Subject: Take-out robot for our moulding presses, with a show stand

Hello,

We sell injection moulding presses of 250 to 450 t and need a take-out robot that sits on the fixed platen. One arm lifts out the moulding, turns it from upright to flat and sets it down beside the press. A second arm takes the sprue. We expect 300 a year, each with a stand for trade fairs and training rooms.

It bolts on with four M16 at 300 x 170 mm. Measured from the middle of those bolts, the part's face lies 750 to 1050 mm out and the sprue 350 to 600 mm. The tool's middle must get 450 mm below the mounting face. When raised, tool and part must clear a guard 250 mm above that face. Set-down is 1050 mm to the side. Setters must be able to change all these positions from a hand panel.

The product arm carries 5 kg including its tool, the sprue arm 0.5 kg. We need 2 m/s vertically and 1 m/s in the other directions. Our show part is a tray of 240 x 115 x 22 mm.

The stand's mounting face is 580 mm above the floor, like our other stands. It stands loose, without anchors, and must not tip. With the stand, and with the arms fully raised, everything but the hand panel stays within 2.7 m length, 2.0 m depth and 2.65 m height, and under 700 kg.

Supply is 220 V single-phase at 16 A, and air at 0.5 MPa. The press connects by the 50-pole EUROMAP 67 plug. Halls reach 40 °C. If the current fails, no arm may sink and no part may drop. With current and air shut off, a raised arm must be locked.

The builder is a machine shop that cuts, machines and welds metal. It can handle a few simple dies or forms, but no large tools. Its tumbler takes pieces up to 300 mm; longer edges need hand work.

Regards

**Design reasoning**

**What the press asks of each axis**

The tool is 360 mm high when it faces the mould. From 450 below the mounting face to 250 above it, the vertical stroke is therefore 450 + 180 + 250 = 880 mm. I take 1000 for the product arm and 1050 for the sprue arm. Setting every position from the panel means five servo axes: one traverse, two crosswise and two lifts. The part only turns between two positions, so an air cylinder does that.

The worst static case has both arms right out, at 1000 and 705 mm. I estimate 35 kg for the loaded product arm with its carriage, and 30 kg for the other.

**Three layout choices**

| Choice | Taken | Alternative | Why it loses |
|---|---|---|---|
| Vertical arm | Two-stage telescope, 2404 mm above the floor at its highest | One-piece arm | With the same carriage and belt clamp, its top stands at 1816 when right down; raised by 880 it reaches 2696, over the 2650 limit |
| Crosswise motors | At the beam's root, with belts to the carriages | On the carriages | Adds 3.1 kg to each, and seven lines at 9.5 mm spacing need 66 mm; the chain has 49 clear |
| Servo drives | On the saddle, under a hood | In the fixed cabinet | Twelve motor cables side by side take 80 mm; the traverse chain has 64 clear |

**Getting over the guard and out to the side**

A 200 mm riser takes the 300 x 170 bolt pattern. The pedestal above it is 345 high, and the beam is a 250 x 150 x 5 tube. This puts the raised tool's lower edge 300 mm above the mounting face. The pedestal stands 260 mm left of the beam's middle and flares out to the right, toward the set-down side. The saddle is 680 long and runs between buffers 2080 apart, which leaves a stroke of 1400.

The crosswise beam is an 80 x 160 closed extrusion. Its second moment of area is 12.3 million mm⁴. The product arm, 880 mm beyond the seat, bends it by 343 x 880³ / (3 x 69,000 x 12.3 million) = 0.09 mm.

**Doubling the lift in a slim arm**

The servo moves a first stage of 100 x 30 by 500 mm. A second belt runs round two rollers in that stage. One run is clamped to the carriage and the other to the second stage, which therefore moves 1000.

The rollers are only 37.5 mm in diameter. At 72, the size I use where the same belt pitch bends backward on the traverse, the belt's pitch line would lie 37.6 from the stage's middle. The second stage's face is 29 away. The belt gets fine-stranded cords and counts as a wear part.

**Drives against loads**

The motors run at 3000 rpm. With 5:1 gearing and 24 teeth of 5 mm, the first stage does 1.2 m/s and the tool 2.4; 8:1 would give only 1.5. On the traverse, 8:1 gives 1.2 m/s and 10:1 would give 0.96.

| Axis | Needs | Has |
|---|---|---|
| Traverse | 135 kg stopped from 1.2 m/s in 110 mm: 884 N | 1126 N peak |
| Product crosswise | 35 kg stopped from 1.4 m/s in 60 mm: 572 N | 769 N peak |
| Product lift, holding | (7 + 2 x 12) kg x 9.81 = 304 N | 563 N rated |
| Its brake | 304 N x 19.1 mm / 5 = 1.2 N m | 3.2 N m |
| Sprue lift, holding | (7 + 2 x 7) kg x 9.81 = 206 N | 299 N rated |
| Its brake | 206 N x 19.1 mm / 5 = 0.8 N m | 1.5 N m |
| Wrist | 5 kg x 9.81 x 0.168 m = 8.2 N m | 13.8 N m at 0.49 MPa |

The product lift's belt is tensioned to 1000 N, so its pulley carries 2000 N at rest. That gearbox has output bearings for 2800 N. Two pillars tie each lift drive's cheeks together against this pull.

**Pieces, with few dies and no large tools**

| Pieces | Material | Process and what it asks |
|---|---|---|
| Stand, riser, pedestal, traverse beam | S235 | Sawn or cut flat, the flares bent, then welded; rail seats milled after welding |
| Saddle, drive cheeks, carriage plates, beam seat, wrist, tool block | Aluminium 6061-T6 | Milled |
| Crosswise beam, both stages | Aluminium 6063-T6 | Extruded; three dies, as both arms share their sections |
| Traverse and lift idlers | Aluminium 6061-T6 | Turned |
| Tip idlers, doubler rollers, sleeves | Steel 11SMnPb30 | Turned |
| Lift belt clamps, striker, ratchet | S235, zinc-plated | Milled or laser-cut |
| Small covers, cabinet, shelves | DC01 | Laser-cut and bent |
| Arm guards | Stainless 304 | Laser-cut and bent; edges rounded by hand |
| Trays, hood floor, chain bridges | Aluminium 5052-H32 | Laser-cut and bent |
| Tool rods | Aluminium 7075-T6 | Sawn from drawn rod |
| Wrist link | Phosphor bronze | Milled |
| Hood | ABS V0, 3 mm | Thermoformed, with 3° draft; one form |

Servos, gearboxes, pulleys, belts, guides, energy chains, pneumatics and switchgear are bought.

**Lines and stopping**

Three cables and one air tube pass through the traverse chain. Each carriage gets four cables and one tube. Stop buttons, guard and gate go in two channels straight to a safety relay, past both circuit boards. The lift brakes close without current, and the wrist and vacuum valves stay as they are.

**Assembly and service**

1. Weld the frames, mill the rail seats, paint, and bolt together.
2. Fit the rails, the saddle with its drive, and the traverse belt.
3. Dowel on the crosswise beam.
4. Build up the sprue arm, then the product arm: fit its crosswise motor, slide on its carriage, and lower its telescope, built on the bench, in from above. Close the carriage with its lift drive, tension the lift belt, and fit chains and covers.
5. Fit the tip idlers; thread and tension the crosswise belts.
6. Fit wrist, tool, sprue gripper, electrics and hood.

Eight screws free the hood.

**Check against the brief**

| Target | Verdict |
|---|---|
| 2.7 x 2.0 x 2.65 m | Met: 2.40 x 1.80 x 2.40 m |
| Under 700 kg | About 610 kg estimated; to be weighed |
| Bolts, mounting face | Met: M16 at 300 x 170, 580 mm |
| Part's face 750 to 1050 | Met: 678 to 1178 |
| Sprue 350 to 600 | Met alone: 308 to 708. Missed together with the part where its face lies less than 370 mm beyond the sprue, as the arms' centres stay 195 apart. There the controller sends the sprue arm in first, and lets the product arm come down only when the sprue arm has risen with the sprue and drawn back, which lengthens the cycle; the buyer must still say whether that will do |
| 450 below, 250 above | Met on a press: 520 and 300. On the stand the floor is in the way |
| Set-down 1050 | Met: about 1080 before the end switch trips, 1194 at the buffer |
| Positions from the panel | Met for all five servo axes |
| 5 kg and 0.5 kg | Met by the lifts. With the tool upright and all 5 kg at the cups, the wrist allows only 13.8 / (0.168 x 5) - 9.81 = 6.6 m/s² upward, so the controller must hold the lift below that. An emergency stop on the way down can reach 2 x (1351 - 304) / 55 = 38 m/s², so a larger cylinder or a gentler stop has to be worked out; to be tested. The fitted cups suit parts up to 1.6 kg; heavier ones need larger or more cups |
| 2 m/s and 1 m/s | Met by gearing on a press: 2.4, 1.2 and 1.4; cycle to be tested. Missed on the stand, where the last two are held to 0.9. From 1 m/s they would need 120 and 68 mm to stop, which takes longer end flags and a longer approach tongue, or the buyer's consent, still to be asked for |
| Part turned flat | Met: 90° |
| Show tray | Met: the cups cover 168 x 96 mm of its 240 x 115. The flat inside its rim is 222 x 97, which leaves only 0.5 mm a side across the width, so the cups should be set closer on their rods |
| Loose stand | Met at rest: stand and riser alone resist with about 1070 N m against some 530 from the arms and the crosswise beam. Drives are held to rated force there, so from full speed the traverse would need 173 mm to stop, not 110, and the product carriage 134 mm, not 60. The controller therefore holds the traverse and both carriages to 0.9 m/s on the stand, from which these two stop in 97 and 55 mm. Two carriages braking on the way out, or starting on the way in, together add about 2 x 256 N x 1.5 m = 768 N m, which makes 1298 with the 530. Pedestal, traverse beam and rails, about 174 kg standing 0.18 m behind the stand's front edge, add 174 x 9.81 x 0.18 = 307 to the 1070, which makes 1377. That leaves 6% on estimates, so the controller moves only one carriage at a time there, which makes 530 + 384 = 914; motion to be tested |
| 220 V, 16 A | 1700 W is 7.7 A at unity power factor; peaks to be tested |
| 0.5 MPa air | Met for the wrist at rest; lock, sprue grip and vacuum to be tested |
| Press plug | 50-pole plug fitted; signals to be tested |
| 40 °C | Vented hood; to be tested |
| Current fails | Met: brakes and latching valves |
| Raised arm locked | Met in the upper 240 mm of travel only; if the brake gives way, the arm can drop by up to 40 mm before a ratchet tooth lands on the bolt. Arms must therefore be parked in that range, and the strength of bolt, ratchet and screws against this blow has to be worked out |
| 300 a year, few tools | Three dies and one form. Pieces over the tumbler's 300 mm, such as long sheets, section ends and weldments, have their edges broken by machining or by hand |

Weak spots:

- The doubler belt wears early on its small rollers. If it breaks, the second stage falls, so it must become two belts side by side, each able to hold the load alone; width and service life have to be worked out.
- The lift belts' teeth stand an estimated 700 N for good; the product lift's peak of 1351 N is for emergency stops. The controller must keep working moves under 700 N, and whether the teeth survive the peak, or need a wider belt, has to be worked out.
- Vacuum needs air, so a part drops when the air fails. A vacuum reservoir behind a non-return valve must hold it until the air is back or it is taken off by hand, as the lock then keeps a raised arm up; its volume has to be worked out, and its holding time tested. To let go at set-down, this needs a release valve that stays shut without current.
- The lifts have no lower switch. Their buffer takes an estimated 37 J; at full speed the loaded product arm has (7 + 4 x 12) x 1.2² / 2 = 40 J, without its motor. A larger buffer must take both, and what the arm's weight and a drive still pushing add while it yields; its size has to be worked out, and (520 - 450) / 2 = 35 mm of the first stage's travel is free for it.
- The approach switch trips 60 mm before the carriages meet, enough for one to stop. The controller therefore lets only one at a time move toward the other.

To the buyer: the model that follows does not have the paired doubler belts, the larger lift buffers and the vacuum reservoir with its valves yet. We can't release it before they are in, and before the wrist's hold in an emergency stop, the lift belts' teeth and the lock's strength are worked out.

design.py (build123d, millimetres) builds the pieces and their assembly, and ends with product, the parts list, where each made piece names the folder of its shop programs. Its other words: bodies: what moves as one, the first standing still; joins: how the copies of a body hold; joints: a tree, each at 0 in the pose drawn; stops: copies that meet at the end of a range; loops: pins that close a linkage; couples: gears, screws, belts and cables; cables: drawn only; order: each copy with the way it comes from, and how far; show: about six seconds of the product at work; bends: pressed aside as the other moves; yearly: how many are made in a year; spec: the ratings, loads, sizes and flows of such a product; drives: what moves each axis; tools: tool points with their payload. Part 1 of 5:

FILE: design.py
"""Five-servo take-out robot for an injection moulding press, with two telescopic arms, on its display stand."""

import math
from collections import defaultdict, namedtuple
from contextlib import contextmanager
from itertools import product as combinations_of

from build123d import *


RIGHT, LEFT, BACK, FRONT, UP, DOWN = (1, 0, 0), (-1, 0, 0), (0, 1, 0), (0, -1, 0), (0, 0, 1), (0, 0, -1)
ORIGIN = (0, 0, 0)
CUT = Mode.SUBTRACT


def pm(half, about=0):
    """Two values, half to each side."""
    return about - half, about + half


def grid(*coordinates):
    """All points with these x, y and z; each is a number or several."""
    return list(combinations_of(*(c if isinstance(c, (tuple, list)) else (c,) for c in coordinates)))


def row(count, pitch, about=0):
    return [about + (k - (count - 1) / 2) * pitch for k in range(count)]


# ---------------------------------------------------------------- standards
Thread = namedtuple("Thread", "pitch core clear sink head key")
METRIC = {3: Thread(0.5, 2.5, 3.4, 6.5, 5.5, 2.5), 4: Thread(0.7, 3.3, 4.5, 7.5, 7, 3), 5: Thread(0.8, 4.2, 5.5, 9.5, 8.5, 4),
          6: Thread(1, 5, 6.6, 11, 10, 5), 8: Thread(1.25, 6.8, 9, 14, 13, 6), 16: Thread(2, 14, 18, 26, 24, 14)}
G18, G18_PITCH, G18_CORE = 9.73, 0.907, 8.8  # G1/8, ISO 228
BUTTON = {4: (7.6, 2.2, 2.5), 5: (9.5, 2.75, 3), 6: (10.5, 3.3, 4)}  # ISO 7380: head, height, key
HEXAGON_H = {6: 4, 8: 5.3, 16: 10}  # ISO 4017
PULLEY_SCREW_Z, PULLEY_SCREW_L, KEY_W = -15, 8, 5  # the motors' keys: DIN 6885
FITTING_H, SENSOR_L, SENSOR_HOLE, SENSOR_NUT, GLAND_H, PLUG_D, PLUG_L = 19, 70, 12.5, 4, 26, 54, 120
LEAD_IN = 0.5
PIN = 10  # ISO 2338 pins, and the bore of the ball bearings
AXLE_D = PIN - 0.01  # g6: the inner rings stand still, and slide on
PRESS = 0.02  # a hole that grips an m6 pin is reamed so much under size
CLINCH_HOLE, STANDOFF_D = 5.4, 4.2  # self-clinching M4 nuts and M3 standoffs
SPACER_D, SPACER_BORE, SPACER_T, IDLER_SPACER_T = 13.4, 10.2, 2, 6

# Sealed ball bearings whose outer rings turn. Diameters: ring, of the inner ring; spacer, of what bears on it; seat, bore and relief, in the roller.
# The bore centres the sleeve between the inner rings; the relief clears them.
Bearing = namedtuple("Bearing", "piece d width ring spacer seat bore relief")
BEARING_6900 = Bearing("Bearing", 22, 6, 13.8, SPACER_D, 21.99, 14.5, 18.5)  # doubler rollers and tip idlers; M7 in steel
BEARING_6200 = Bearing("Idler bearing", 30, 9, 16.4, 15, 29.98, 16, 25)  # idlers of traverse and lifts; N7 in aluminium
ROLLER_RELIEF = 1  # deep

Guide = namedtuple("Guide", "width height waist pitch screw hole head sink top gap block_w block_l steel_l along across thread deep")
GUIDE_25 = Guide(23, 22, 16.6, 60, 6, 7, 11, 9, 40, 5.5, 48, 84, 58, 35, 35, 6, 8)  # profile rail 25
GUIDE_20 = Guide(20, 17.5, 14.6, 60, 5, 6, 9.5, 8.5, 30, 4.6, 44, 77.5, 50.5, 36, 32, 5, 6)  # profile rail 20
GUIDE_12W = Guide(24, 8, 22, 40, 4, 4.5, 8, 4.5, 14, 3.4, 40, 60, 45, 28, 28, 3, 3.6)  # wide miniature rail 12

Belt = namedtuple("Belt", "pitch back land groove deep")
HTD5, HTD8 = Belt(5, 1.2, 0.6, 3, 2.2), Belt(8, 1.6, 0.7, 5, 3.4)  # HTD 5M and 8M

# Planetary gearboxes
Gear = namedtuple("Gear", "d ratio pilot circle screw first_screw shaft neck shoulder reach key_w key_top")
GEAR_70, GEAR_90 = Gear(70, 5, 52, 62, 5, 45, 16, 20, 8, 36, 5, 10), Gear(90, 8, 68, 80, 6, 0, 22, 30, 10, 46, 6, 13.5)
Servo = namedtuple("Servo", "frame pilot circle screw shaft shaft_l length brake box_l torque gear gearbox")
SERVO_750 = Servo(80, 70, 90, 5, 19, 35, 145, 0, 108, 2.39, GEAR_90, "Traverse gearbox")
SERVO_400 = Servo(60, 50, 70, 4, 14, 30, 115, 0, 90, 1.27, GEAR_70, "Gearbox 60")
BRAKED_750, BRAKED_400 = SERVO_750._replace(length=185, brake=40, gear=GEAR_70, gearbox="Gearbox 80"), SERVO_400._replace(length=150, brake=35)
SERVO_FLANGE, ENCODER_L, LEAD_H = 8, 42, 14
HUB_SCREW = (-15, 5, 15)  # in the clamping hub: x, y, depth under the motor
BELT_EDGE = 20  # from a gearbox's face to its belt
CHEEK_T, CHEEK_FOOT, PIN_DEPTH, KEY_WAY_D = 12, 20, 7.5, 12

# ---------------------------------------------------------------- stand, riser, pedestal
TUBE, TUBE_WALL, TUBE_R = 40, 3, 4
STAND_AT, STAND_L, STAND_W, STAND_H, LOW_RAIL_Z = (20, 198, 0), 1270, 756, 580, 110
DECK_L, DECK_T = 846, 30
DECK_X = (DECK_L - STAND_L) / 2
LEG_L, TIE_L, LOW_RAIL_L = STAND_H - DECK_T - TUBE, STAND_W - 2 * TUBE, STAND_L - 2 * TUBE
STRUT_L = LEG_L - LOW_RAIL_Z - TUBE / 2
BASE_X, FOOT_L, FOOT_W, PLATE_T = -260, 690, 250, 20
RISER_H, RISER_ENDS = 200, 460
BOLT_Y, DECK_BOLT_X, FOOT_BOLT_X, SPARE_HOLES = pm(85), pm(150), pm(75), (pm(290), pm(60))
DECK_HOLES = [BASE_X + x - STAND_AT[0] - DECK_X for x in DECK_BOLT_X], [y - STAND_AT[1] for y in BOLT_Y]
PEDESTAL_H, PEDESTAL_W, SKIN = 345, 242, 4
NECK_TOP = PEDESTAL_H - PLATE_T
SHORT_FLARE = [(-343, PLATE_T), (-343, 150, 90), (-568, 265, 70), (-568, NECK_TOP)]  # x, z, radius
LONG_FLARE = [(343, PLATE_T), (343, 155, 100), (798, 220, 80), (798, NECK_TOP)]
CROWN_X, CROWN_WINDOWS, FOOT_WINDOWS = (-575, 805), (row(3, 450, 115), 410, 170), (pm(232), 140, 170)  # windows
PILOT_D, CROWN_PILOTS = METRIC[6].clear, (CROWN_WINDOWS[0], pm(100))  # screws hold the crown there while its edges are broken
RIB_X = pm(150)
BAR_W, BAR_T, BAR_Z = 30, 10, pm(115, 938)  # bars behind the pedestal

# ---------------------------------------------------------------- traverse
BEAM_L, BEAM_W, BEAM_H, BEAM_WALL, BEAM_R = 2392, 250, 150, 5, 12
BEAM_TOP = STAND_H + RISER_H + PEDESTAL_H + BEAM_H
PAD_L, PAD_W, PAD_T, PAD_SHOULDER = 2240, 40, 8, 2
TRAVERSE_RAIL_L, TRAVERSE_RAIL_Y = 2220, pm(85)
CAM_L, CAM_W, CAM_Y, CAM_LEAD = 120, 20, -40, 110  # the end flags begin 110 before the buffers; 135 kg stop from 1.2 m/s in 86
ZONE_X, ZONE_T, ZONE_Z = (-1150, -65), 5, (-23, 37)  # the strip behind the rails that marks the mould's side
STOP_X, STOP_L, STOP_W, STOP_H, STOP_SCREWS = 1070, 50, 96, 54, (25, pm(37))
END_PAD = ((-10, 118), pm(52))
BUFFER_D, BUFFER_L, BUFFER_Z, BUFFER_STUD = 25, 30, 44, 12
POST_X, POST_H, POST_SCREWS, JACK_Z, TENSION_JAW_X = (90, 110), 24, (100, pm(16)), 10, 54
TRAVERSE_BELT_Z = 22  # pitch line above the pads
TRAY_X, TRAY_W, TRAY_T, TRAY_LIP, TRAY_SCREWS = (225, 1075), 112, 4, 35, (row(5, 190, 650), -100)

Jaw = namedtuple("Jaw", "belt band length width thick along across screw cap")
TENSION_JAW = Jaw(HTD8, 30, 48, 50, TRAVERSE_BELT_Z - HTD8.land, 32, 39, 5, 3)
LIFT_JAW = Jaw(HTD5, 20, 40, 40, 7.5, 22, 30, 4, 3)
CROSS_JAW = Jaw(HTD5, 25, 80, 40, 9, 40, 31, 4, 14)
ARM_JAW = Jaw(HTD8, 20, 96, 36, 7.9, 48, 27, 4, 3)
ANCHOR_JAW = ARM_JAW._replace(length=64, thick=12.9, along=16, cap=5)

# A belt that two idlers lift over a pulley. From the pulley's axis: rise to the belt's run, seat to the plate, tip to the tongue's end,
# nose to the cover, apart to each idler. The idlers bend the belt backward: 8M with glass cords needs 71, 5M with steel cords 60.
Omega = namedtuple("Omega", "belt teeth width rise seat tip nose half tongue idler apart")
TRAVERSE_DRIVE = Omega(HTD8, 24, 30, 91, 53, 73, 63, 92, 74, 72, 48)
LIFT_DRIVE = Omega(HTD5, 24, 20, 58.9, 36, 49.5, 42, 85, 67, 60, 49)
COVER_SCREWS, COVER_T = pm(68), 1.5
# Two pillars, one over each idler, tie a lift drive's cheeks together, so that the belt's pull does not tip the gearbox
PILLAR_D, PILLAR_PLAY, PILLAR_X, PILLAR_SEAT, PILLAR_THREAD, PILLAR_SINK = 28, 0.1, 24, 2, 17, 6

# Saddle: its origin lies on its top face, under the crosswise beam.
SADDLE_X, SADDLE_T = 592, 20
SADDLE_TOP = BEAM_TOP + PAD_T + GUIDE_25.top + SADDLE_T
SADDLE_ENDS = (-412, 268)
SADDLE_OUTLINE = [(SADDLE_ENDS[0], -60, 8), (-265, -60, 30), (-218, -125, 15), (SADDLE_ENDS[1], -125, 5), (SADDLE_ENDS[1], 250, 5),
                  (-318, 250, 8), (-318, 60, 30), (SADDLE_ENDS[0], 60, 8)]
SADDLE_WINDOWS = [((-285, -105), (-50, 50)), ((-250, 50), (140, 215))]
SADDLE_BLOCK_X, TRAVERSE_DRIVE_X, AIR_TEE_AT = (-172, 200), 170, (-262, 92)
END_SENSOR, ZONE_SENSOR = (-380, CAM_Y), (-300, (BEAM_W + ZONE_T) / 2)
SEAT_W, SEAT_L, SEAT_T = 144, 240, 32
SEAT_SCREWS, SEAT_DOWELS, ROOT_SCREW_Y = (pm(60), row(3, 95)), [(-60, -48), (60, 48)], row(4, 60, -10)
DOWEL_SLOT = (PIN + 2, PIN + 0.04)  # for the second dowel, which only sets the beam's direction
TRAVERSE_RANGE = [BUFFER_L - STOP_X - SADDLE_X - SADDLE_ENDS[0], STOP_X - BUFFER_L - SADDLE_X - SADDLE_ENDS[1]]
CAM_X = [SADDLE_X + END_SENSOR[0] + limit - hand * (CAM_LEAD - CAM_L / 2) for limit, hand in zip(TRAVERSE_RANGE, (-1, 1))]

# ---------------------------------------------------------------- crosswise beam: its origin lies on its axis, over the traverse beam
CROSS_W, CROSS_H, CROSS_Y = 80, 160, (-1203, 125)
CROSS_SKIM = 0.5  # milled off the face that carries the rails
CROSS_Z = SADDLE_TOP + SEAT_T + CROSS_H / 2
CROSS_HOLLOW = [(-20, -75, 3), (20, -75, 3), (20, -58, 3), (28, -58, 3), (28, -49, 2), (35, -49, 2), (35, 49, 2), (28, 49, 2), (28, 58, 3), (20, 58, 3),
                (20, 75, 3), (-20, 75, 3), (-20, 60, 3), (-35, 60, 3), (-35, -60, 3), (-20, -60, 3)]
BOSS_X, BOSS_Z = pm(30), pm(70)
CROSS_RAIL_Y, CROSS_RAIL_Z = (-1100, -205), pm(60)
CROSS_RAIL_L, CROSS_RAIL_MID = CROSS_RAIL_Y[1] - CROSS_RAIL_Y[0], sum(CROSS_RAIL_Y) / 2
BUMPER_L, BUMPER_W, CROSS_BUMPER_W, BUMPER_H, BUMPER_SCREWS = 40, 30, 40, 24, pm(10)
CROSS_BUMPER_Y = pm((CROSS_RAIL_L + BUMPER_L) / 2, CROSS_RAIL_MID)
CROSS_TEETH, CROSS_BELT_W, CROSS_BELT_Z, CROSS_PULLEY_X, TIP_IDLER_Y = 28, 25, 17, 32.5, -1160
TIP_FLANGE, TIP_TREAD = 46, (39.5, CROSS_BELT_W + 1)
FORK_X, FORK_W, FORK_H, FORK_BASE, FORK_PLAY, FORK_SCREW_Z = (CROSS_Y[0] - TIP_IDLER_Y, 13), 30, 90, 16, 0.2, pm(20)
TIP_PLATE_T, TIP_NOTCH = 12, (-1130, FORK_H / 2 + 0.1)  # the notch locates the fork
BRACKET_Y, BRACKET_SCREW_Y = (30, 365), (50, 110)
MOTOR_PLATE_W, MOTOR_PLATE_SCREWS = 80, pm(25)
MOTOR_JACK, MOTOR_JACK_Z, MOTOR_JACK_SCREWS, JACK_GAP = (16, 36, 25), 16, pm(11), 6
CAP_SIDE, CAP_DEPTH, CAP_Z = 65, 112, (-92, 88)
SHELF_LIP, CROSS_TRAY_X, CROSS_TRAY_Y, CROSS_TRAY_SCREW_Y = 20, -197, (-1120, -240), row(5, 200, -680)
CROSS_FLAG_Y = (-1005, -300)  # screw heads that the home switches see, 18 before the bumpers

# ---------------------------------------------------------------- carriage: its origin lies on the arm's axis, level with the crosswise beam's
SIDE_X, SIDE_Y, SIDE_Z, BLOCK_SEAT_X = (-92, -76), (-88, 76), (-85, 250), -80
ARM_X = SADDLE_X + CROSS_W / 2 + GUIDE_20.top - SIDE_X[0]
SIDE_MID = sum(SIDE_X) / 2
CROSS_BLOCK_Y, CROSS_CLAMP_Y = (-47.25, 35), -5
BELT_LUG, BELT_LUG_SCREWS, BELT_LUG_TIES = (20, 40, 12), pm(15), pm(7)  # the crosswise belt's clamp is drawn against it from the carriage's end
BELT_LUG_AT = (CROSS_JAW.length + BELT_LUG[0]) / 2
STRIKER_X, STRIKER_Y, STRIKER_T, STRIKER_SCREWS = (SIDE_X[0], -52), (SIDE_Y[0], -20), 8, (-86, pm(8))  # the lift's lower stop
STRIKER_Z = SIDE_Z[1] - STRIKER_T
EAR_L, EAR_SLOT, EAR_R = 28, (18, 24), 3.5  # the face plate's ears straddle the crosswise rails and meet the bumpers
STAGE_Y, STAGE_BLOCK_Z = -54, (8, STRIKER_Z - 2 - GUIDE_20.block_l / 2)
FACE_X, FACE_Y, FACE_Z = (SIDE_X[0], 52), (-100, SIDE_Y[0]), (-70, SIDE_Z[1])
FACE_SCREW_Z, FACE_RECESS = (-24, 4, 112, 232), (-64, (-34, 14), 4)
LIFT_BELT_X, LIFT_Z, DOUBLER_X, ANCHOR_Z, ANCHOR_SCREWS = -22, 165, 27, 159, pm(20)
LIFT_Y = FACE_Y[0] - LIFT_DRIVE.seat
GUARD_X, GUARD_Z, GUARD_FRONT_SCREWS, GUARD_BACK_SCREW_Z = (33, 67), (-82, 250), (43, (59, 217)), (-50, 100, 225)
NUDGER_D, NUDGER_L = 20, 20  # buffer between the carriages
DRIVE_COVER = [(-162, 98), (-146, 98), (-146, 93), (-54, 93), (-54, 67), (9, 67), (9, 249), (-162, 249)]  # x, z
DRIVE_COVER_HOLES = (-11, (76, 243))  # x, z
BRIDGE_X, BRIDGE_W, BRIDGE_Z, BRIDGE_T, BRIDGE_SCREWS = -352, 148, 90, 6, (pm(12), 122)
HOME_SENSOR, APPROACH_SENSOR, BRIDGE_SENSOR_OUT = (SADDLE_X + BOSS_X[1] - ARM_X, -23), (-235, 60), 5.5
TONGUE_T, TONGUE_Y, TONGUE_SCREW_Y, SENSOR_GAP = 12, (40, 195), (48, 64), 1.5  # on the runner's bridge, for the approach switch
VALVE_AT, EJECTOR_AT = (-262, 0), (-212, 0)
MAST_T, MAST_TOP, MAST_SCREW_Y = 12, 225, pm(8)
LOCK_Z, LOCK_SIDE, LOCK_L, LOCK_STROKE, LOCK_SCREWS = 200, 36, 36, 10, [(-13, -13), (13, 13)]
LOCK_BORE, LOCK_BOLT, LOCK_OUT = 20, 10, 25
RATCHET_TEETH, RATCHET_PITCH, RATCHET_T, RATCHET_ROOT, RATCHET_TIP, RATCHET_FLAT, RATCHET_LAND, RATCHET_SINK = 7, 40, 10, 8, 15, 18, 2, 4.2
UP_BUMPER, UP_SENSOR = (32, 210), (31, 178)  # y, z

# First stage: its origin lies in its middle.
STAGE_W, STAGE_T, STAGE_L, STAGE_Z = 100, 30, 956, -47
STAGE_LANE, LANE_DEPTH = (7, 47), 3
STAGE_HOLLOWS = [((-40, 3), pm(10)), (pm(14, DOUBLER_X), pm(9))]
STAGE_RAIL_L, STAGE_RAIL_Z = 820, -43
STAGE_BUMPER_Z = STAGE_RAIL_Z + (STAGE_RAIL_L + BUMPER_L) / 2
ROLLER_Z, ROLLER_D, ROLLER_W, ROLLER_TEETH, ROLLER_WINDOW, AXLE_SCREWS = pm(410), 37.5, 24, 16, 56, pm(17)
AXLE_PLATE = (54, 20, 5)
LIFT_JAW_Z, LIFT_BELT_L, JAW_TAIL, JAW_TAIL_SCREWS, JAW_SLIDE = pm(400), 840, (26, 52), (39, pm(12)), 4.5
JAW_SCREW_AT = (JAW_TAIL_SCREWS[0] + JAW_SLIDE, JAW_TAIL_SCREWS[0])  # the lower plate carries the arm, and bears on its screws; the upper one sets the tension
LIFT_JACK = (12, LIFT_JAW.width, 8)  # a screw through it draws the upper plate
LIFT_JACK_AT = JAW_TAIL[1] + JACK_GAP + LIFT_JACK[0] / 2
KEY_HOLE_D, KEY_HOLE_Z = 5.5, 100  # for the doubler clamp's screws
ARM_BLOCK_Z, ACCESS_SLOT = row(3, 100, -248), (36, 7)
END_COVER_H, END_COVER_Y, END_COVER_SCREWS = 100, -31, pm(45)
END_COVER_SIDE = -BUMPER_W / 2 - 1  # its side flanges end in front of the rail's bumper

# Second stage: its origin lies in the middle of its lower end.
ARM_W, ARM_T, ARM_L, ARM_Z = 96, 50, 930, -1019
ARM_HOLLOW = (90, 38)
ARM_RAIL_L, ARM_RAIL_Z, ARM_JAW_Z = 840, 510, 714
PLUG_T, PLUG_BACK, PLUG_DEPTH, PLUG_SINK, PLUG_SCREW_X, PLUG_SCREW_Z, PLUG_WAYS = 12, 48, 25, 6, row(3, 32), 16, (pm(34), 7)
HORN_T, HORN_Z, HORN_SCREW_Z, HORN_GRIP = 10, (ARM_L - 76, ARM_L - 4), pm(11, ARM_L - 56), 14  # carries the chain's end
ARM_WAY_D, ARM_WAY_Z, ARM_WALL = 22, ARM_L - 51, (ARM_T - ARM_HOLLOW[1]) / 2  # where the tubes enter, under the chain's end
DOG_X, DOG_T, DOG_H, DOG_SCREW_X = (-62, -12), 12, 20, (-38, -22)

# side: 1 for the product arm, -1 for its mirror image; up: how far the first stage stands above the product arm's;
# trim: how much higher the second stage is clamped; rise: the first stage's travel up from the product arm's pose;
# pulley_y: the crosswise drive; bend_x, bend_z, bend_r: the arch of its energy chain.
Arm = namedtuple("Arm", "name side y up trim rise pulley_y bend_x bend_z bend_r cross_range servo")
PRODUCT = Arm("Product", 1, -950, 0, 0, 430, 235, -69, 395, 85, [-50, 450], BRAKED_750)
RUNNER = Arm("Runner", -1, -480, 24, 24, 455, 325, -90, 430, 75, [-225, 175], BRAKED_400)
DROP = STAGE_Z + STAGE_BUMPER_Z - BUMPER_L / 2 - SIDE_Z[1]

# ---------------------------------------------------------------- wrist: its origin lies on the pivot
PIVOT = (0, -10, -226)  # from the second stage's origin
WRIST_W, WRIST_FRONT, WRIST_PLATE_T, WRIST_BACK, FORK_GAP, FORK_TOP, WINDOW_TOP = 50, -15, 16, 42, 29, 118, 93
WRIST_TOP, WRIST_SCREWS = -PIVOT[2] - PLUG_T, (pm(16), -17)
CRANK, CYLINDER_Y, LINK_DROP, LINK_W, LINK_T, LINK_PIN = 25, 30, 57, 16, 10, 8
LINK_L = math.hypot(LINK_DROP, CYLINDER_Y - CRANK)
CYLINDER_SIDE, CYLINDER_L, CYLINDER_SCREWS, ROD_D, ROD_OUT, ROD_STUD = 54.5, 95, pm(19), 12, 7, 19  # ISO 21287, 40 x 50
CYLINDER_BORE, CYLINDER_PORT_Z, REED_Z = 40, (8.2, 86.8), (21, 21 + 2 * CRANK)
CLEVIS_W, CLEVIS_REACH = 22, WRIST_TOP - CYLINDER_L - ROD_OUT - CRANK - LINK_DROP
FLIP_SIDE, FLIP_Z, KNUCKLE_W, KNUCKLE_R, FLIP_SCREWS = 86, (-35, -25), 28.8, 15, pm(31)
BUSH_D, BUSH_L, PIVOT_SCREW_X = 12, 10, (WRIST_W + FORK_GAP) / 4

# Tool: its origin lies in the middle of the flip plate's face.
BLOCK_L, BLOCK_W, BLOCK_T, KEEL_W, KEEL_H = 110, 80, 30, 22, 56
GALLERY_X, GALLERY_Z, KEEL_SCREW_X = pm(42), -18, pm(30)
TOOL_ROD, LONG_ROD_L, SHORT_ROD_L, LONG_ROD_Y, SHORT_ROD_X, ROD_Z = 10, 400, 360, row(3, 130), pm(69), -43
CLAMP_SIDE, CLAMP_L, CLAMP_BORES, CLAMP_SCREW_Z, CLAMP_SLIT = 16, 48, 17, 19, 2.5
CUP_Y, CUP_D, CUP_H, STEM_BOSS, STEM_L, STEM_Z = pm(33), 30, 31, (18, 20), 56, -102
STEM_PORT_Z, STEM_FLAT, STEM_SOCKET = 14, 7.5, (8.5, 10)
SAMPLE = (240, 115, 22)

# Runner jaw: on the second stage's origin.
HANGER_W, HANGER_L, GRIPPER_Z, GRIPPER_SCREW_Z = 44, 170, -215, (50, 80)
GRIPPER = (36, 24, 100)
FINGER_PIVOT, FINGER_L, FINGER_PAD, FINGER_TEETH, FINGER_BITE = (9, 10), 42, 14, 4, 1.5

# ---------------------------------------------------------------- energy chains: the bend's centre is the origin
Chain = namedtuple("Chain", "radius height width pitch end fixed moving")
TRAVERSE_CHAIN, CROSS_CHAIN = Chain(90, 35, 70, 45, 40, 670, 240), Chain(63, 28, 55, 36, 40, 280, 150)
ARM_CHAIN = Chain(None, 26, 30, 20, 24, None, None)  # each arm has its own radius and runs
CHAIN_WALL, CHAIN_FOOT = 3, 8
TRAVERSE_REACH, CROSS_REACH = (chain.radius + chain.height / 2 + CHAIN_FOOT for chain in (TRAVERSE_CHAIN, CROSS_CHAIN))
TRAVERSE_BEND = (930, 185, SADDLE_TOP - SADDLE_T - TRAVERSE_REACH)
TRAY_FLOOR = TRAVERSE_BEND[2] - TRAVERSE_REACH - BEAM_TOP
CROSS_BEND = (-322, CROSS_CHAIN.end / 2 - CROSS_CHAIN.moving, BRIDGE_Z - CROSS_REACH)  # from the carriage's origin
ARM_BEND_Y = 58
POWER_D, ENCODER_D, BRAKE_D, SIGNAL_D, AIR_D, TUBE_D, WIRE_D, LEAD_D = 8, 6, 5, 7, 8, 6, 5, 3

# ---------------------------------------------------------------- hood: its origin lies in the middle of its floor, on the saddle
HOOD_AT = (13, 320, 0)
HOOD_L, HOOD_W, HOOD_H, HOOD_WALL, HOOD_DRAFT = 680, 380, 420, 3, 3
HOOD_FRONT_R, HOOD_BACK_R, HOOD_EDGE_R, HOOD_GAP = 150, 90, 50, 1
MOUTH_H, MOUTH_MARGIN, VENT_D, VENTS = 245, 13, 6.5, (row(12, 45), (60, 280, 300))
FLOOR_T, FLOOR_RIM, HOOD_SCREW_Y, HOOD_SCREW_Z = 3, 152, pm(110), (58, 138)
GRILLE_Z, GRILLE_RINGS, GRILLE_PITCH, GRILLE_WAY = 100, 3, 10, 70  # a round field of holes in each side
FLOOR_SCREWS = [(-280, -130), (-165, -85), (-20, -85), (235, -85), (235, -170), (50, -170)]
FLOOR_WAY = (-13, 72, 60)  # x, y, diameter
Shelf = namedtuple("Shelf", "x width bays")
NARROW_SHELF, WIDE_SHELF = Shelf(-255, 124, row(2, 58)), Shelf(197, 240, row(4, 58))  # the narrow one leaves room to tension the crosswise belts
SHELF_Y, SHELF_D, SHELF_H, SHELF_T, SHELF_FOOT, SHELF_SCREW_Y = -60, 200, 152, 2, 22, (20, 85)
SHELF_LEG_Y, SHELF_EARTH = (2 * SHELF_T + 1 - SHELF_D / 2, SHELF_D / 2), (60, 42)  # the earth stud's y and z
RELIEF, RELIEF_X, RELIEF_Y, RELIEF_SCREWS = (80, 16, 68), -100, (160, 340), pm(33)  # strain relief, from the saddle's origin
UNIT_SCREW_Y, UNIT_D, UNIT_H = pm(60), 160, 150
UNIT_PLUG_Z = (25, 55, 85, 120)  # motor, encoder, bus with brake contact, mains
SUPPLY, SUPPLY_AT, SUPPLY_SCREWS = (159, 97, 30), (-205, 122), (pm(58.5), pm(38.5))
BOARD, BOARD_HOLES, STANDOFF_H = (160, 100, 1.6), (row(3, 75), pm(45)), 12
BOARD_PLUG_TOP = STANDOFF_H + BOARD[2] + 7
IO_PLUGS = {"product": (-51, -38), "runner": (-18, -38), "home": (14, -38), "zone": (28, -38), "pressure": (42, -38), "supply": (-60, 38), "link": (-43, 38),
            "controller": (-22, 38), "product drive": (24, 38), "product brake": (36, 38), "runner drive": (48, 38), "runner brake": (60, 38)}
RELAY_PLUGS = {"press": (-30, -38), "pendant": (45, -38), "brakes": (-62, 38), "link": (-45, 38), "safety": (-22, 38)}
IO_BOARD_AT, TERMINALS_AT, HOOD_EARTH_AT = (200, 120), (0, 143), (92, 143)

# ---------------------------------------------------------------- cabinet behind the pedestal
CABINET, CABINET_T, CABINET_X, CABINET_SCREW_X = (520, 300, 120), 2, -220, pm(230)
DOOR_RIM, DOOR_SCREWS = 24, (pm(200), 107)
SIDE_GLANDS, LOW_GLANDS, GATE_SOCKET_X, GLAND_Z = (115, 75, 35), (-225, -185, -145), 230, 54
Module = namedtuple("Module", "length width height")  # a unit with a screw lug at each end of its width
BREAKER, CONTACTOR, FILTER, TERMINALS = Module(36, 80, 70), Module(45, 76, 84), Module(60, 100, 42), Module(130, 40, 36)
SAFETY_RELAY, EARTH_BAR, EARTH_WAYS = Module(45, 100, 105), Module(40, 18, 12), 5
VALVES, EJECTOR, AIR_TEE = Module(56, 62, 42), Module(22, 62, 36), Module(24, 24, 22)
LUG, LUG_T = 7, 3
BREAKER_AT, FILTER_AT, CONTACTORS_AT, SAFETY_RELAY_AT, RELAY_BOARD_AT = (-200, -25), (-135, -25), grid((-70, -20), -25), (35, -25), (160, 0)
EARTH_AT, DOOR_EARTH_AT, STOP_BUTTON_AT = (-130, 78), (-115, 115), (200, 95)
PRESS_PLUG = (82, 56, 100)  # EUROMAP 67: hood of size 32 A, two inserts of 25 poles
REGULATOR_X, REGULATOR_Z, REGULATOR_SCREWS, REGULATOR_PORTS = -720, 1050, pm(28), (pm(32), -18, 26)

# ---------------------------------------------------------------- hand pendant
PENDANT, PENDANT_AT, PENDANT_STOP_AT, PENDANT_SLEEVE = (240, 160, 45), (-1480, -280, 0), (88, 48), 40


# ================================================================ features
def slab(x, y, z, mode=Mode.ADD):
    """A box between three pairs of limits."""
    with Locations((sum(x) / 2, sum(y) / 2, sum(z) / 2)):
        Box(abs(x[1] - x[0]), abs(y[1] - y[0]), abs(z[1] - z[0]), mode=mode)


def facing(points, normal):
    return Locations(*[Plane(p, z_dir=normal).location for p in points])


def boss(points, normal, d, height, mode=Mode.ADD):
    with facing(points, normal):
        Cylinder(d / 2, height, align=(Align.CENTER, Align.CENTER, Align.MIN), mode=mode)


def drill(points, normal, d, depth):
    """Holes into the face that looks along normal."""
    boss(points, -Vector(normal), d, depth, CUT)


def seat(points, normal, d, depth):
    """Fitting holes with their lead-in."""
    drill(points, normal, d, depth)
    with facing(points, normal):
        Cone(d / 2, d / 2 + LEAD_IN, LEAD_IN, align=(Align.CENTER, Align.CENTER, Align.MAX), mode=CUT)


def tap(points, normal, m, depth):
    """Blind tapped holes, drilled three pitches deeper than the thread."""
    drill(points, normal, METRIC[m].core, depth + 3 * METRIC[m].pitch)
    drill(points, normal, m, depth)


def clear(points, normal, m, depth, sink=0):
    """Clearance holes for screws, counterbored sink deep."""
    drill(points, normal, METRIC[m].clear, depth)
    if sink:
        drill(points, normal, METRIC[m].sink, sink)


def outline(corners):
    """A face through corners (u, v) or (u, v, radius)."""
    points, turns = [Vector(c[0], c[1]) for c in corners], []
    for k, corner in enumerate(corners):
        here, radius = points[k], corner[2] if len(corner) > 2 else 0
        back, on = (points[k - 1] - here).normalized(), (points[(k + 1) % len(points)] - here).normalized()
        half = math.radians(back.get_angle(on)) / 2
        turns.append([here + back * (radius / math.tan(half)), here + (back + on).normalized() * (radius / math.sin(half) - radius),
                      here + on * (radius / math.tan(half))] if radius else [here])
    edges = []
    for turn, following in zip(turns, turns[1:] + turns[:1]):
        if len(turn) == 3:
            edges.append(Edge.make_three_point_arc(*turn))
        if (turn[-1] - following[0]).length > 1e-6:
            edges.append(Edge.make_line(turn[-1], following[0]))
    return Face(Wire(edges))


def oblong(u, v, radius=0):
    return [(u[0], v[0], radius), (u[1], v[0], radius), (u[1], v[1], radius), (u[0], v[1], radius)]


def prism(axis, corners, span, mode=Mode.ADD):
    """An outline extruded along an axis. Its corners are (y, z) along x, (x, z) along y and (x, y) along z."""
    plane, way = {"x": (Plane.YZ, RIGHT), "y": (Plane.XZ, BACK), "z": (Plane.XY, UP)}[axis]
    sketch = corners if isinstance(corners, Face) else outline(corners)
    extrude(Pos(Vector(way) * span[0]) * (plane * sketch), amount=span[1] - span[0], dir=way, mode=mode)


def turned(profile, mode=Mode.ADD):
    """An outline (diameter, z) revolved about z."""
    revolve(Plane.XZ * outline([(d / 2, z) for d, z in profile]), Axis.Z, mode=mode)


def polygon(across_flats, sides, turn=0):
    radius = across_flats / 2 / math.cos(math.pi / sides)
    return [(radius * math.cos(a), radius * math.sin(a)) for a in (math.radians(turn + 360 * k / sides) for k in range(sides))]


def folded(axis, path, t, span):
    """Sheet of thickness t that lies left of the path. A corner is bent to an inner radius of t, or has its own radius on the path."""
    points, near, far = [Vector(p[0], p[1]) for p in path], [], []
    ways = [(b - a).normalized() for a, b in zip(points, points[1:])]
    for k, here in enumerate(points):
        before, after = ways[max(k - 1, 0)], ways[min(k, len(ways) - 1)]
        shifted = here + Vector(UP).cross(before + after) * (t / (1 + before.dot(after)))
        left = before.cross(after).Z > 0
        radius = path[k][2] if len(path[k]) > 2 else 2 * t if left else t
        bent = 0 < k < len(points) - 1
        near.append((here.X, here.Y, radius * bent))
        far.append((shifted.X, shifted.Y, (radius - t if left else radius + t) * bent))
    prism(axis, near + far[::-1], span)


def pitch_radius(belt, teeth):
    return belt.pitch * teeth / (2 * math.pi)


def rail_holes(guide, length, about=0):
    return row(int((length - 14) // guide.pitch) + 1, guide.pitch, about)


def spread(centres, pitch):
    """Two places, pitch apart, about each centre."""
    return [value for centre in centres for value in pm(pitch / 2, centre)]


def idler_places(drive):
    """Where a drive's two idlers stand: x points from the belt's run to the pulley, y along the run."""
    return drive.belt.back + drive.idler / 2 - drive.rise, pm(drive.apart)


def idler_room(drive):
    """Half the window that a drive's idlers need: along the run, and across it."""
    return drive.apart + drive.idler / 2 + 1, idler_width(drive) / 2 + 5


def pillar_places(drive, z):
    return grid(PILLAR_X, idler_places(drive)[1], z)


def gear_screws(gear, z):
    turns = [math.radians(gear.first_screw + 90 * k) for k in range(4)]
    return [(gear.circle / 2 * math.cos(turn), gear.circle / 2 * math.sin(turn), z) for turn in turns]


def gear_face(width):
    """From a belt's middle to its gearbox's face."""
    return BELT_EDGE + width / 2


def cheek_screws(drive):
    """The screws under a drive's cheeks: along the run, and across it."""
    return pm((drive.half + drive.tongue) / 2), pm(gear_face(drive.width) - CHEEK_T / 2)


def chain_screws(chain, about=0):
    return pm(chain.width / 4, about)


def cross_chain(arm):
    return CROSS_CHAIN if arm is PRODUCT else CROSS_CHAIN._replace(fixed=172)


def arm_chain_ends(arm):
    """The faces to which an arm's chain is screwed: on the mast and on the horn."""
    return pm(arm.bend_r + ARM_CHAIN.height / 2 + CHAIN_FOOT, arm.bend_x)


def lug_holes(module, at=(0, 0), z=0):
    return grid(at[0], pm(module.width / 2 + LUG, at[1]), z)


def shelf_screws(shelf, z):
    """In the hood's floor."""
    return grid(pm(shelf.width / 2 - SHELF_FOOT + 9, shelf.x), [SHELF_Y + y for y in SHELF_SCREW_Y], z)


def cable_way(arm, k):
    """Where an arm's line k runs beside the crosswise beam: x and z from that beam's axis."""
    return RELIEF_X + arm.side * (10 * k - 22), CROSS_BEND[2] - CROSS_CHAIN.radius - 6 * arm.side


def cabinet_nuts():
    units = [(BREAKER, BREAKER_AT), (FILTER, FILTER_AT), *((CONTACTOR, at) for at in CONTACTORS_AT), (SAFETY_RELAY, SAFETY_RELAY_AT), (EARTH_BAR, EARTH_AT)]
    return [hole for unit in units for hole in lug_holes(*unit)]


def floor_nuts():
    return lug_holes(TERMINALS, TERMINALS_AT) + lug_holes(EARTH_BAR, HOOD_EARTH_AT)


def board_holes(at, z):
    return [(at[0] + x, at[1] + y, z) for x, y in grid(*BOARD_HOLES)]


def dog_z(arm):
    return UP_BUMPER[1] - BUMPER_L / 2 - ARM_Z - arm.trim - 2 * arm.rise - DOG_H / 2


def hood_vents(inset=0):
    """The holes in the hood's back that let the drives' warm air out, and that face's normal."""
    lean = math.radians(HOOD_DRAFT)
    normal = Vector(0, math.cos(lean), math.sin(lean))
    return [Vector(x, HOOD_W / 2 - z * math.tan(lean), z) - normal * inset for x, z in grid(*VENTS)], normal


def hood_side(side, places, inset=0):
    """Places (y, z) on one side of the hood, inset from its outer face, and that face's normal."""
    lean = math.radians(HOOD_DRAFT)
    normal = Vector(side * math.cos(lean), 0, math.sin(lean))
    return [Vector(side * (HOOD_L / 2 - z * math.tan(lean)), y, z) - normal * inset for y, z in places], normal


def hood_screws(side, inset=0):
    return hood_side(side, grid(HOOD_SCREW_Y, HOOD_SCREW_Z), inset)


def grille_holes():
    turns = [(ring * GRILLE_PITCH, math.pi * k / (3 * ring)) for ring in range(1, GRILLE_RINGS + 1) for k in range(6 * ring)]
    return [(0, GRILLE_Z)] + [(radius * math.cos(turn), GRILLE_Z + radius * math.sin(turn)) for radius, turn in turns]


# ================================================================ stand, riser and pedestal
def square_tube(length):
    with BuildPart() as tube:
        prism("z", oblong(pm(TUBE / 2), pm(TUBE / 2), TUBE_R), pm(length / 2))
        prism("z", oblong(pm(TUBE / 2 - TUBE_WALL), pm(TUBE / 2 - TUBE_WALL), TUBE_R - TUBE_WALL), pm(length / 2), CUT)
    return tube.part


def square_bar(length):
    """The stand's back is of solid bar, against the weight of the arms in front"""
    with BuildPart() as bar:
        prism("z", oblong(pm(TUBE / 2), pm(TUBE / 2), TUBE_R), pm(length / 2))
    return bar.part


def make_stand_back_leg():
    return square_bar(LEG_L)


def make_stand_back_top_rail():
    return square_bar(STAND_L)


def make_stand_back_low_rail():
    return square_bar(LOW_RAIL_L)


def make_stand_leg():
    return square_tube(LEG_L)


def make_stand_strut():
    return square_tube(STRUT_L)


def make_stand_top_rail():
    return square_tube(STAND_L)


def make_stand_low_rail():
    return square_tube(LOW_RAIL_L)


def make_stand_tie():
    return square_tube(TIE_L)


def make_stand_deck():
    with BuildPart() as deck:
        prism("z", oblong(pm(DECK_L / 2), pm(STAND_W / 2), 3), (0, DECK_T))
        drill(grid(*DECK_HOLES, DECK_T), UP, 16, DECK_T)
    return deck.part


def make_riser_plate():
    with BuildPart() as plate:
        prism("z", oblong(pm(FOOT_L / 2), pm(FOOT_W / 2), 3), (0, PLATE_T))
        clear(grid(DECK_BOLT_X + FOOT_BOLT_X, BOLT_Y, PLATE_T) + grid(*SPARE_HOLES, PLATE_T), UP, 16, PLATE_T)
    return plate.part


def make_riser_end():
    with BuildPart() as end:
        Box(FOOT_W - 10, RISER_H - 2 * PLATE_T, PLATE_T)
    return end.part


def make_riser_web():
    with BuildPart() as web:
        Box(RISER_ENDS - PLATE_T, RISER_H - 2 * PLATE_T, PLATE_T)
    return web.part


def windows(centres, length, width):
    for x in centres:
        prism("z", oblong(pm(length / 2, x), pm(width / 2), 30), (0, PLATE_T), CUT)


def make_pedestal_foot():
    with BuildPart() as foot:
        prism("z", oblong(pm(FOOT_L / 2), pm(FOOT_W / 2), 3), (0, PLATE_T))
        windows(*FOOT_WINDOWS)
        drill(grid(FOOT_BOLT_X, BOLT_Y, PLATE_T), UP, 16, PLATE_T)
    return foot.part


def make_pedestal_crown():
    with BuildPart() as crown:
        prism("z", oblong(CROWN_X, pm(FOOT_W / 2), 3), (0, PLATE_T))
        windows(*CROWN_WINDOWS)
        drill(grid(*CROWN_PILOTS, PLATE_T), UP, PILOT_D, PLATE_T)
    return crown.part


def make_pedestal_side():
    with BuildPart() as side:
        prism("y", LONG_FLARE + SHORT_FLARE[::-1], pm(SKIN / 2))
    return side.part


def make_short_flare():
    with BuildPart() as flare:
        folded("y", SHORT_FLARE[::-1], SKIN, pm(PEDESTAL_W / 2 - SKIN))
    return flare.part


def make_long_flare():
    with BuildPart() as flare:
        folded("y", LONG_FLARE, SKIN, pm(PEDESTAL_W / 2 - SKIN))
        drill([(LONG_FLARE[0][0], -45, PLATE_T + 24)], RIGHT, 22, SKIN)  # vent
    return flare.part


def make_pedestal_rib():
    with BuildPart() as rib:
        Box(PEDESTAL_W - 2 * SKIN, NECK_TOP - PLATE_T, SKIN)
        Hole(60)
    return rib.part


def tapped_bar(screws):
    with BuildPart() as bar:
        slab(pm(screws[1] + BAR_W / 2), pm(BAR_W / 2), (0, BAR_T))
        drill(grid(screws, 0, BAR_T), UP, 6, BAR_T)
    return bar.part


def make_cabinet_bar():
    return tapped_bar(CABINET_SCREW_X)


def make_regulator_bar():
    return tapped_bar(REGULATOR_SCREWS)


# ================================================================ traverse
def make_traverse_beam():
    with BuildPart() as beam:
        prism("x", oblong(pm(BEAM_W / 2), (-BEAM_H, 0), BEAM_R), pm(BEAM_L / 2))
        prism("x", oblong(pm(BEAM_W / 2 - BEAM_WALL), (BEAM_WALL - BEAM_H, -BEAM_WALL), BEAM_R - BEAM_WALL), pm(BEAM_L / 2), CUT)
        drill(grid(TRAY_SCREWS[0], BEAM_W / 2, TRAY_SCREWS[1]), BACK, 5, BEAM_WALL)
        drill([(BASE_X, 0, -BEAM_H)], DOWN, 9, BEAM_WALL)  # vent
        under_pads = grid(rail_holes(GUIDE_25, TRAVERSE_RAIL_L), TRAVERSE_RAIL_Y, 0) + grid(pm(STOP_X + STOP_SCREWS[0]), STOP_SCREWS[1], 0)
        drill(under_pads, UP, 11, BEAM_WALL)  # room for the tips of taps and screws
    return beam.part


def make_beam_closure():
    with BuildPart() as closure:
        prism("z", oblong(pm(BEAM_W / 2), pm(BEAM_H / 2), BEAM_R), (0, SKIN))
    return closure.part


def make_rail_pad():
    with BuildPart() as pad:
        slab(pm(PAD_L / 2), pm(PAD_W / 2), (0, PAD_T))
        slab(pm(PAD_L / 2), (GUIDE_25.width / 2, PAD_W / 2), (0, PAD_T + PAD_SHOULDER))  # the rail's reference edge
        drill(grid(rail_holes(GUIDE_25, TRAVERSE_RAIL_L), 0, PAD_T), UP, GUIDE_25.screw, PAD_T)
    return pad.part


def make_end_pad():
    with BuildPart() as pad:
        prism("z", oblong(*END_PAD, 4), (-PAD_T, 0))
        drill(grid(*STOP_SCREWS, 0), UP, 8, PAD_T)
        drill(grid(*POST_SCREWS, 0), UP, 6, PAD_T)
    return pad.part


def make_switch_flag():
    with BuildPart() as flag:
        slab(pm(CAM_L / 2), pm(CAM_W / 2), (0, PAD_T))
    return flag.part


def make_zone_flag():
    with BuildPart() as flag:
        slab(ZONE_X, (0, ZONE_T), ZONE_Z)
    return flag.part


def make_stop_block():
    with BuildPart() as block:
        slab((0, STOP_L), pm(STOP_W / 2), (0, STOP_H))
        slab((0, STOP_L), pm(TENSION_JAW.width / 2 + 1), (0, 31), CUT)  # tunnel for the belt and its jaw
        clear(grid(*STOP_SCREWS, STOP_H), UP, 8, STOP_H, sink=13)
        tap([(0, 0, BUFFER_Z)], LEFT, 6, BUFFER_STUD + 2)
    return block.part


def make_tension_post():
    with BuildPart() as post:
        slab(pm((POST_X[1] - POST_X[0]) / 2), pm(TENSION_JAW.width / 2), (0, POST_H))
        clear(grid(0, POST_SCREWS[1], POST_H), UP, 6, POST_H, sink=6.5)
        clear([((POST_X[1] - POST_X[0]) / 2, 0, JACK_Z)], RIGHT, 8, POST_X[1] - POST_X[0])
    return post.part


def jaw_holes(jaw, z):
    return grid(pm(jaw.along / 2), pm(jaw.across / 2), z)


def jaw_grooves(jaw):
    return row(jaw.length // jaw.belt.pitch, jaw.belt.pitch)


def jaw_flank(jaw):
    return -jaw.belt.deep - 0.3


def toothed_jaw(jaw):
    """A clamp plate with the belt's tooth form: the belt runs along x and its lands lie on z = 0."""
    belt = jaw.belt
    slab(pm(jaw.length / 2), pm(jaw.width / 2), (-jaw.thick, jaw_flank(jaw)))
    slab(pm(jaw.length / 2), pm(jaw.band / 2), (-jaw.thick, 0))
    for x in jaw_grooves(jaw):
        prism("y", oblong(pm(belt.groove / 2, x), (-belt.deep, belt.groove), belt.groove / 2), pm(jaw.width / 2), CUT)


def jaw_cap(jaw, hole):
    with BuildPart() as cap:
        prism("z", oblong(pm(jaw.length / 2), pm(jaw.width / 2), 2), (0, jaw.cap))
        drill(jaw_holes(jaw, jaw.cap), UP, hole, jaw.cap)
    return cap.part


def make_tension_slider():
    with BuildPart() as slider:
        toothed_jaw(TENSION_JAW)
        tap(jaw_holes(TENSION_JAW, 0), UP, TENSION_JAW.screw, 13)
        tap([(TENSION_JAW.length / 2, 0, JACK_Z - TENSION_JAW.thick)], RIGHT, 8, 28)
    return slider.part


def make_tension_cap():
    return jaw_cap(TENSION_JAW, METRIC[TENSION_JAW.screw].clear)


def traverse_chain_foot():
    return TRAVERSE_BEND[0] - TRAVERSE_CHAIN.fixed + TRAVERSE_CHAIN.end / 2, chain_screws(TRAVERSE_CHAIN, TRAVERSE_BEND[1])

def traverse_chain_head():
    return TRAVERSE_BEND[0] - TRAVERSE_CHAIN.moving + TRAVERSE_CHAIN.end / 2 - SADDLE_X, chain_screws(TRAVERSE_CHAIN, TRAVERSE_BEND[1])


def make_traverse_tray():
    wall, low = BEAM_W / 2, TRAY_FLOOR - TRAY_T
    with BuildPart() as tray:
        folded("x", [(wall, TRAY_SCREWS[1] + 15), (wall, low), (wall + TRAY_W, low), (wall + TRAY_W, low + TRAY_LIP)], TRAY_T, TRAY_X)
        clear(grid(TRAY_SCREWS[0], wall, TRAY_SCREWS[1]), FRONT, 5, TRAY_T)
        clear(grid(*traverse_chain_foot(), TRAY_FLOOR), UP, 4, TRAY_T)
    return tray.part


def saddle_block_screws():
    return spread(SADDLE_BLOCK_X, GUIDE_25.along), spread(TRAVERSE_RAIL_Y, GUIDE_25.across)


def make_saddle_plate():
    (along, across), (room_x, room_y) = cheek_screws(TRAVERSE_DRIVE), idler_room(TRAVERSE_DRIVE)
    with BuildPart() as plate:
        prism("z", SADDLE_OUTLINE, (-SADDLE_T, 0))
        for x, y in SADDLE_WINDOWS:
            prism("z", oblong(x, y, 20), (-SADDLE_T, 0), CUT)
        prism("z", oblong(pm(TRAVERSE_DRIVE.tongue + 0.1, TRAVERSE_DRIVE_X), pm(gear_face(TRAVERSE_DRIVE.width) + 7), 7), (-SADDLE_T, 0), CUT)
        prism("z", oblong(pm(room_x, TRAVERSE_DRIVE_X), pm(room_y), 7), (-SADDLE_T, 0), CUT)
        clear(grid(*saddle_block_screws(), 0), UP, 6, SADDLE_T, sink=7)
        drill(grid([TRAVERSE_DRIVE_X + x for x in along], across, 0), UP, 6, SADDLE_T)
        drill(grid(*SEAT_SCREWS, 0), UP, 8, SADDLE_T)
        seat([(x, y, 0) for x, y in SEAT_DOWELS], UP, PIN - PRESS, SADDLE_T)
        drill([(*END_SENSOR, 0), (*ZONE_SENSOR, 0)], UP, SENSOR_HOLE, SADDLE_T)
        tap([(x + HOOD_AT[0], y + HOOD_AT[1], 0) for x, y in FLOOR_SCREWS], UP, 6, 12)
        tap(lug_holes(AIR_TEE, AIR_TEE_AT), UP, 4, 10)
        clear(grid(*traverse_chain_head(), 0), UP, 4, SADDLE_T, sink=8)
    return plate.part


def cheek(drive, feet=False):
    """One of the two plates that carry a drive's idlers; its tongue locates in the window of the plate below. z = 0 is its inner face.
    With feet it is screwed down from above."""
    idler_x, idler_y = idler_places(drive)
    foot, neck = CHEEK_FOOT - drive.seat, drive.tongue - 1
    half = [(drive.nose, neck), (foot, neck, 4.5), (foot, drive.half)] if feet else [(drive.nose, drive.half)]
    half += [(-drive.seat, drive.half), (-drive.seat, drive.tongue), (-drive.tip, drive.tongue, 4)]
    prism("z", half + [(c[0], -c[1], *c[2:]) for c in half[::-1]], (0, CHEEK_T))
    for y in pm(drive.tongue):  # reliefs, so that the shoulders seat
        prism("z", oblong((-drive.seat - 7, -drive.seat), pm(4, y), 3.5), (0, CHEEK_T), CUT)
    seat(grid(idler_x, idler_y, 0), DOWN, PIN, PIN_DEPTH)
    screws = grid(-drive.seat, cheek_screws(drive)[0], CHEEK_T / 2)
    if feet:
        clear(screws, LEFT, 6, CHEEK_FOOT)
    else:
        tap(screws, LEFT, 6, 16)
    tap(grid(drive.nose, COVER_SCREWS, CHEEK_T / 2), RIGHT, 4, 10)


def gearbox_seat(gear=GEAR_70):
    """Pilot and screw holes for a gearbox on the face z = CHEEK_T."""
    seat([(0, 0, CHEEK_T)], UP, gear.pilot, CHEEK_T)
    clear(gear_screws(gear, CHEEK_T), UP, gear.screw, CHEEK_T)


def make_traverse_motor_cheek():
    with BuildPart() as plate:
        cheek(TRAVERSE_DRIVE, feet=True)
        gearbox_seat(GEAR_90)  # the pulley passes through the pilot's hole
    return plate.part


def make_traverse_outer_cheek():
    with BuildPart() as plate:
        cheek(TRAVERSE_DRIVE, feet=True)
        drill(gear_screws(GEAR_90, 0), DOWN, KEY_WAY_D, CHEEK_T)  # the key reaches the gearbox's screws through these
    return plate.part


def bearing_bores(width, bearing):
    """A bearing seat in each end of a roller, with a shoulder between them for the outer rings."""
    shoulder = width / 2 - bearing.width
    half = [(bearing.bore, shoulder - ROLLER_RELIEF), (bearing.relief, shoulder - ROLLER_RELIEF), (bearing.relief, shoulder), (bearing.seat, shoulder),
            (bearing.seat, width / 2 - LEAD_IN), (bearing.seat + 2 * LEAD_IN, width / 2), (0, width / 2)]
    turned(half + [(d, -z) for d, z in half[::-1]], CUT)


def plain_roller(d, width, bearing):
    with BuildPart() as roller:
        Cylinder(d / 2, width)
        chamfer(roller.edges().filter_by(GeomType.CIRCLE), LEAD_IN)
        bearing_bores(width, bearing)
    return roller.part


def idler_width(drive):
    return 2 * (gear_face(drive.width) - CHEEK_T - IDLER_SPACER_T)


def make_traverse_idler():
    return plain_roller(TRAVERSE_DRIVE.idler, idler_width(TRAVERSE_DRIVE), BEARING_6200)


def spacer(length, bearing):
    """Bears on inner rings only."""
    with BuildPart() as ring:
        Cylinder(bearing.spacer / 2, length)
        Hole(SPACER_BORE / 2)
    return ring.part


def make_bearing_spacer():
    return spacer(SPACER_T, BEARING_6900)


def make_idler_spacer():  # beside each idler, and between the bearings of a lift idler
    return spacer(IDLER_SPACER_T, BEARING_6200)


def make_traverse_sleeve():
    return spacer(idler_width(TRAVERSE_DRIVE) - 2 * BEARING_6200.width, BEARING_6200)


def make_lift_sleeve():  # in the doubler rollers
    return spacer(ROLLER_W - 2 * BEARING_6900.width, BEARING_6900)


def make_tip_sleeve():
    return spacer(tip_idler_width() - 2 * BEARING_6900.width, BEARING_6900)


def make_traverse_drive_cover():
    """On the traverse pulley's axis, at the height of the saddle's top."""
    t, half, top, front, back = COVER_T, TRAVERSE_DRIVE.half + 5, TRAVERSE_DRIVE.seat + TRAVERSE_DRIVE.nose + COVER_T, -122, 38
    with BuildPart() as cover:
        folded("y", [(half, 1), (half, top), (-half, top), (-half, 1)], t, (front + 2 * t + 0.5, back))
        folded("x", [(back, top), (front, top), (front, 1)], t, pm(half - 2 * t - 0.5))
        slab(pm(half - t - 0.3), (front, front + t), (1, top - 2 * t - 2))
        clear(grid(COVER_SCREWS, cheek_screws(TRAVERSE_DRIVE)[1], top), UP, 4, t)
    return cover.part


# ================================================================ crosswise beam
def dowel_slot():
    """The slot's place on the beam seat: it points at the first dowel."""
    (x0, y0), (x1, y1) = SEAT_DOWELS
    return Plane((x1, y1, SEAT_T), (x1 - x0, y1 - y0, 0), UP)


def make_beam_seat():
    with BuildPart() as block:
        prism("z", oblong(pm(SEAT_W / 2), pm(SEAT_L / 2), 6), (0, SEAT_T))
        clear(grid(*SEAT_SCREWS, SEAT_T), UP, 8, SEAT_T, sink=9)
        clear(grid(BOSS_X, ROOT_SCREW_Y, 0), DOWN, 8, SEAT_T, sink=8.1)
        seat([(*SEAT_DOWELS[0], SEAT_T)], UP, PIN, SEAT_T)
        with BuildSketch(dowel_slot()):
            SlotOverall(*DOWEL_SLOT)
        extrude(amount=-SEAT_T, mode=CUT)
        chamfer(block.edges(Select.LAST).group_by(Axis.Z)[-1], LEAD_IN)
    return block.part


def cross_beam_bar():
    with BuildPart() as bar:
        prism("y", oblong((-CROSS_W / 2, CROSS_W / 2 + CROSS_SKIM), pm(CROSS_H / 2), 4), CROSS_Y)
        prism("y", CROSS_HOLLOW, CROSS_Y, CUT)
    return bar.part


def make_crosswise_beam():
    side, top = CROSS_W / 2, CROSS_H / 2
    with BuildPart() as beam:
        add(cross_beam_bar())
        slab((side, CROSS_W), CROSS_Y, pm(top), CUT)
        prism("x", oblong((CROSS_Y[0] - 20, TIP_NOTCH[0]), pm(TIP_NOTCH[1]), 8), (30, side), CUT)
        rail_y = rail_holes(GUIDE_20, CROSS_RAIL_L, CROSS_RAIL_MID)
        drill(grid(side, rail_y + [y + step for y in CROSS_BUMPER_Y for step in BUMPER_SCREWS], CROSS_RAIL_Z), RIGHT, 5, 21)
        tap(grid(BOSS_X, CROSS_Y[0], BOSS_Z), FRONT, 5, 13)
        tap(grid(BOSS_X, ROOT_SCREW_Y, -top), DOWN, 8, 13)
        drill(grid(-side, BRACKET_SCREW_Y, BOSS_Z), LEFT, 8, 21)
        tap(grid(BOSS_X[0], CROSS_TRAY_SCREW_Y, -top), DOWN, 5, 12)
        tap(grid(BOSS_X[1], CROSS_FLAG_Y, top), UP, 6, 12)
    return beam.part


def tip_idler_width():
    return 2 * (CROSS_BELT_Z - SPACER_T)


def make_idler_fork():
    """The origin lies between the idlers; the belts pull along x."""
    x0, x1 = FORK_X
    with BuildPart() as fork:
        prism("y", oblong(FORK_X, pm(FORK_H / 2), 2), pm(FORK_W / 2))
        prism("y", oblong((x0 + FORK_BASE, x1 + 20), pm(2 * CROSS_BELT_Z + FORK_PLAY / 2), 7), pm(FORK_W / 2), CUT)
        seat([(0, 0, FORK_H / 2)], UP, PIN, FORK_H)
        drill(grid(x0, 0, FORK_SCREW_Z), LEFT, 6, FORK_BASE)
        drill([(x1, 0, FORK_H / 4 + CROSS_BELT_Z)], RIGHT, 4, x1)  # locks the axle
    return fork.part


def make_tip_plate():
    """Carries the fork; the belts press it onto the beam's end, y = 0."""
    with BuildPart() as plate:
        prism("y", oblong((-CROSS_W / 2, CROSS_PULLEY_X + FORK_W / 2), pm(CROSS_H / 2), 6), (-TIP_PLATE_T, 0))
        clear(grid(BOSS_X, -TIP_PLATE_T, BOSS_Z), FRONT, 5, TIP_PLATE_T)
        clear(grid(CROSS_PULLEY_X, -TIP_PLATE_T, FORK_SCREW_Z), FRONT, 6, TIP_PLATE_T, sink=6.5)
    return plate.part


def motor_jack_y(arm):
    return arm.pulley_y - MOTOR_PLATE_W / 2 - JACK_GAP - MOTOR_JACK[0] / 2


def make_motor_jack():
    """Its screw pushes a motor plate along the bracket, to tension the belt."""
    length, width, height = MOTOR_JACK
    with BuildPart() as block:
        slab(pm(length / 2), pm(width / 2), (0, height))
        tap(grid(0, MOTOR_JACK_SCREWS, 0), DOWN, 6, 15)
        drill([(length / 2, 0, MOTOR_JACK_Z)], RIGHT, 6, length)
    return block.part
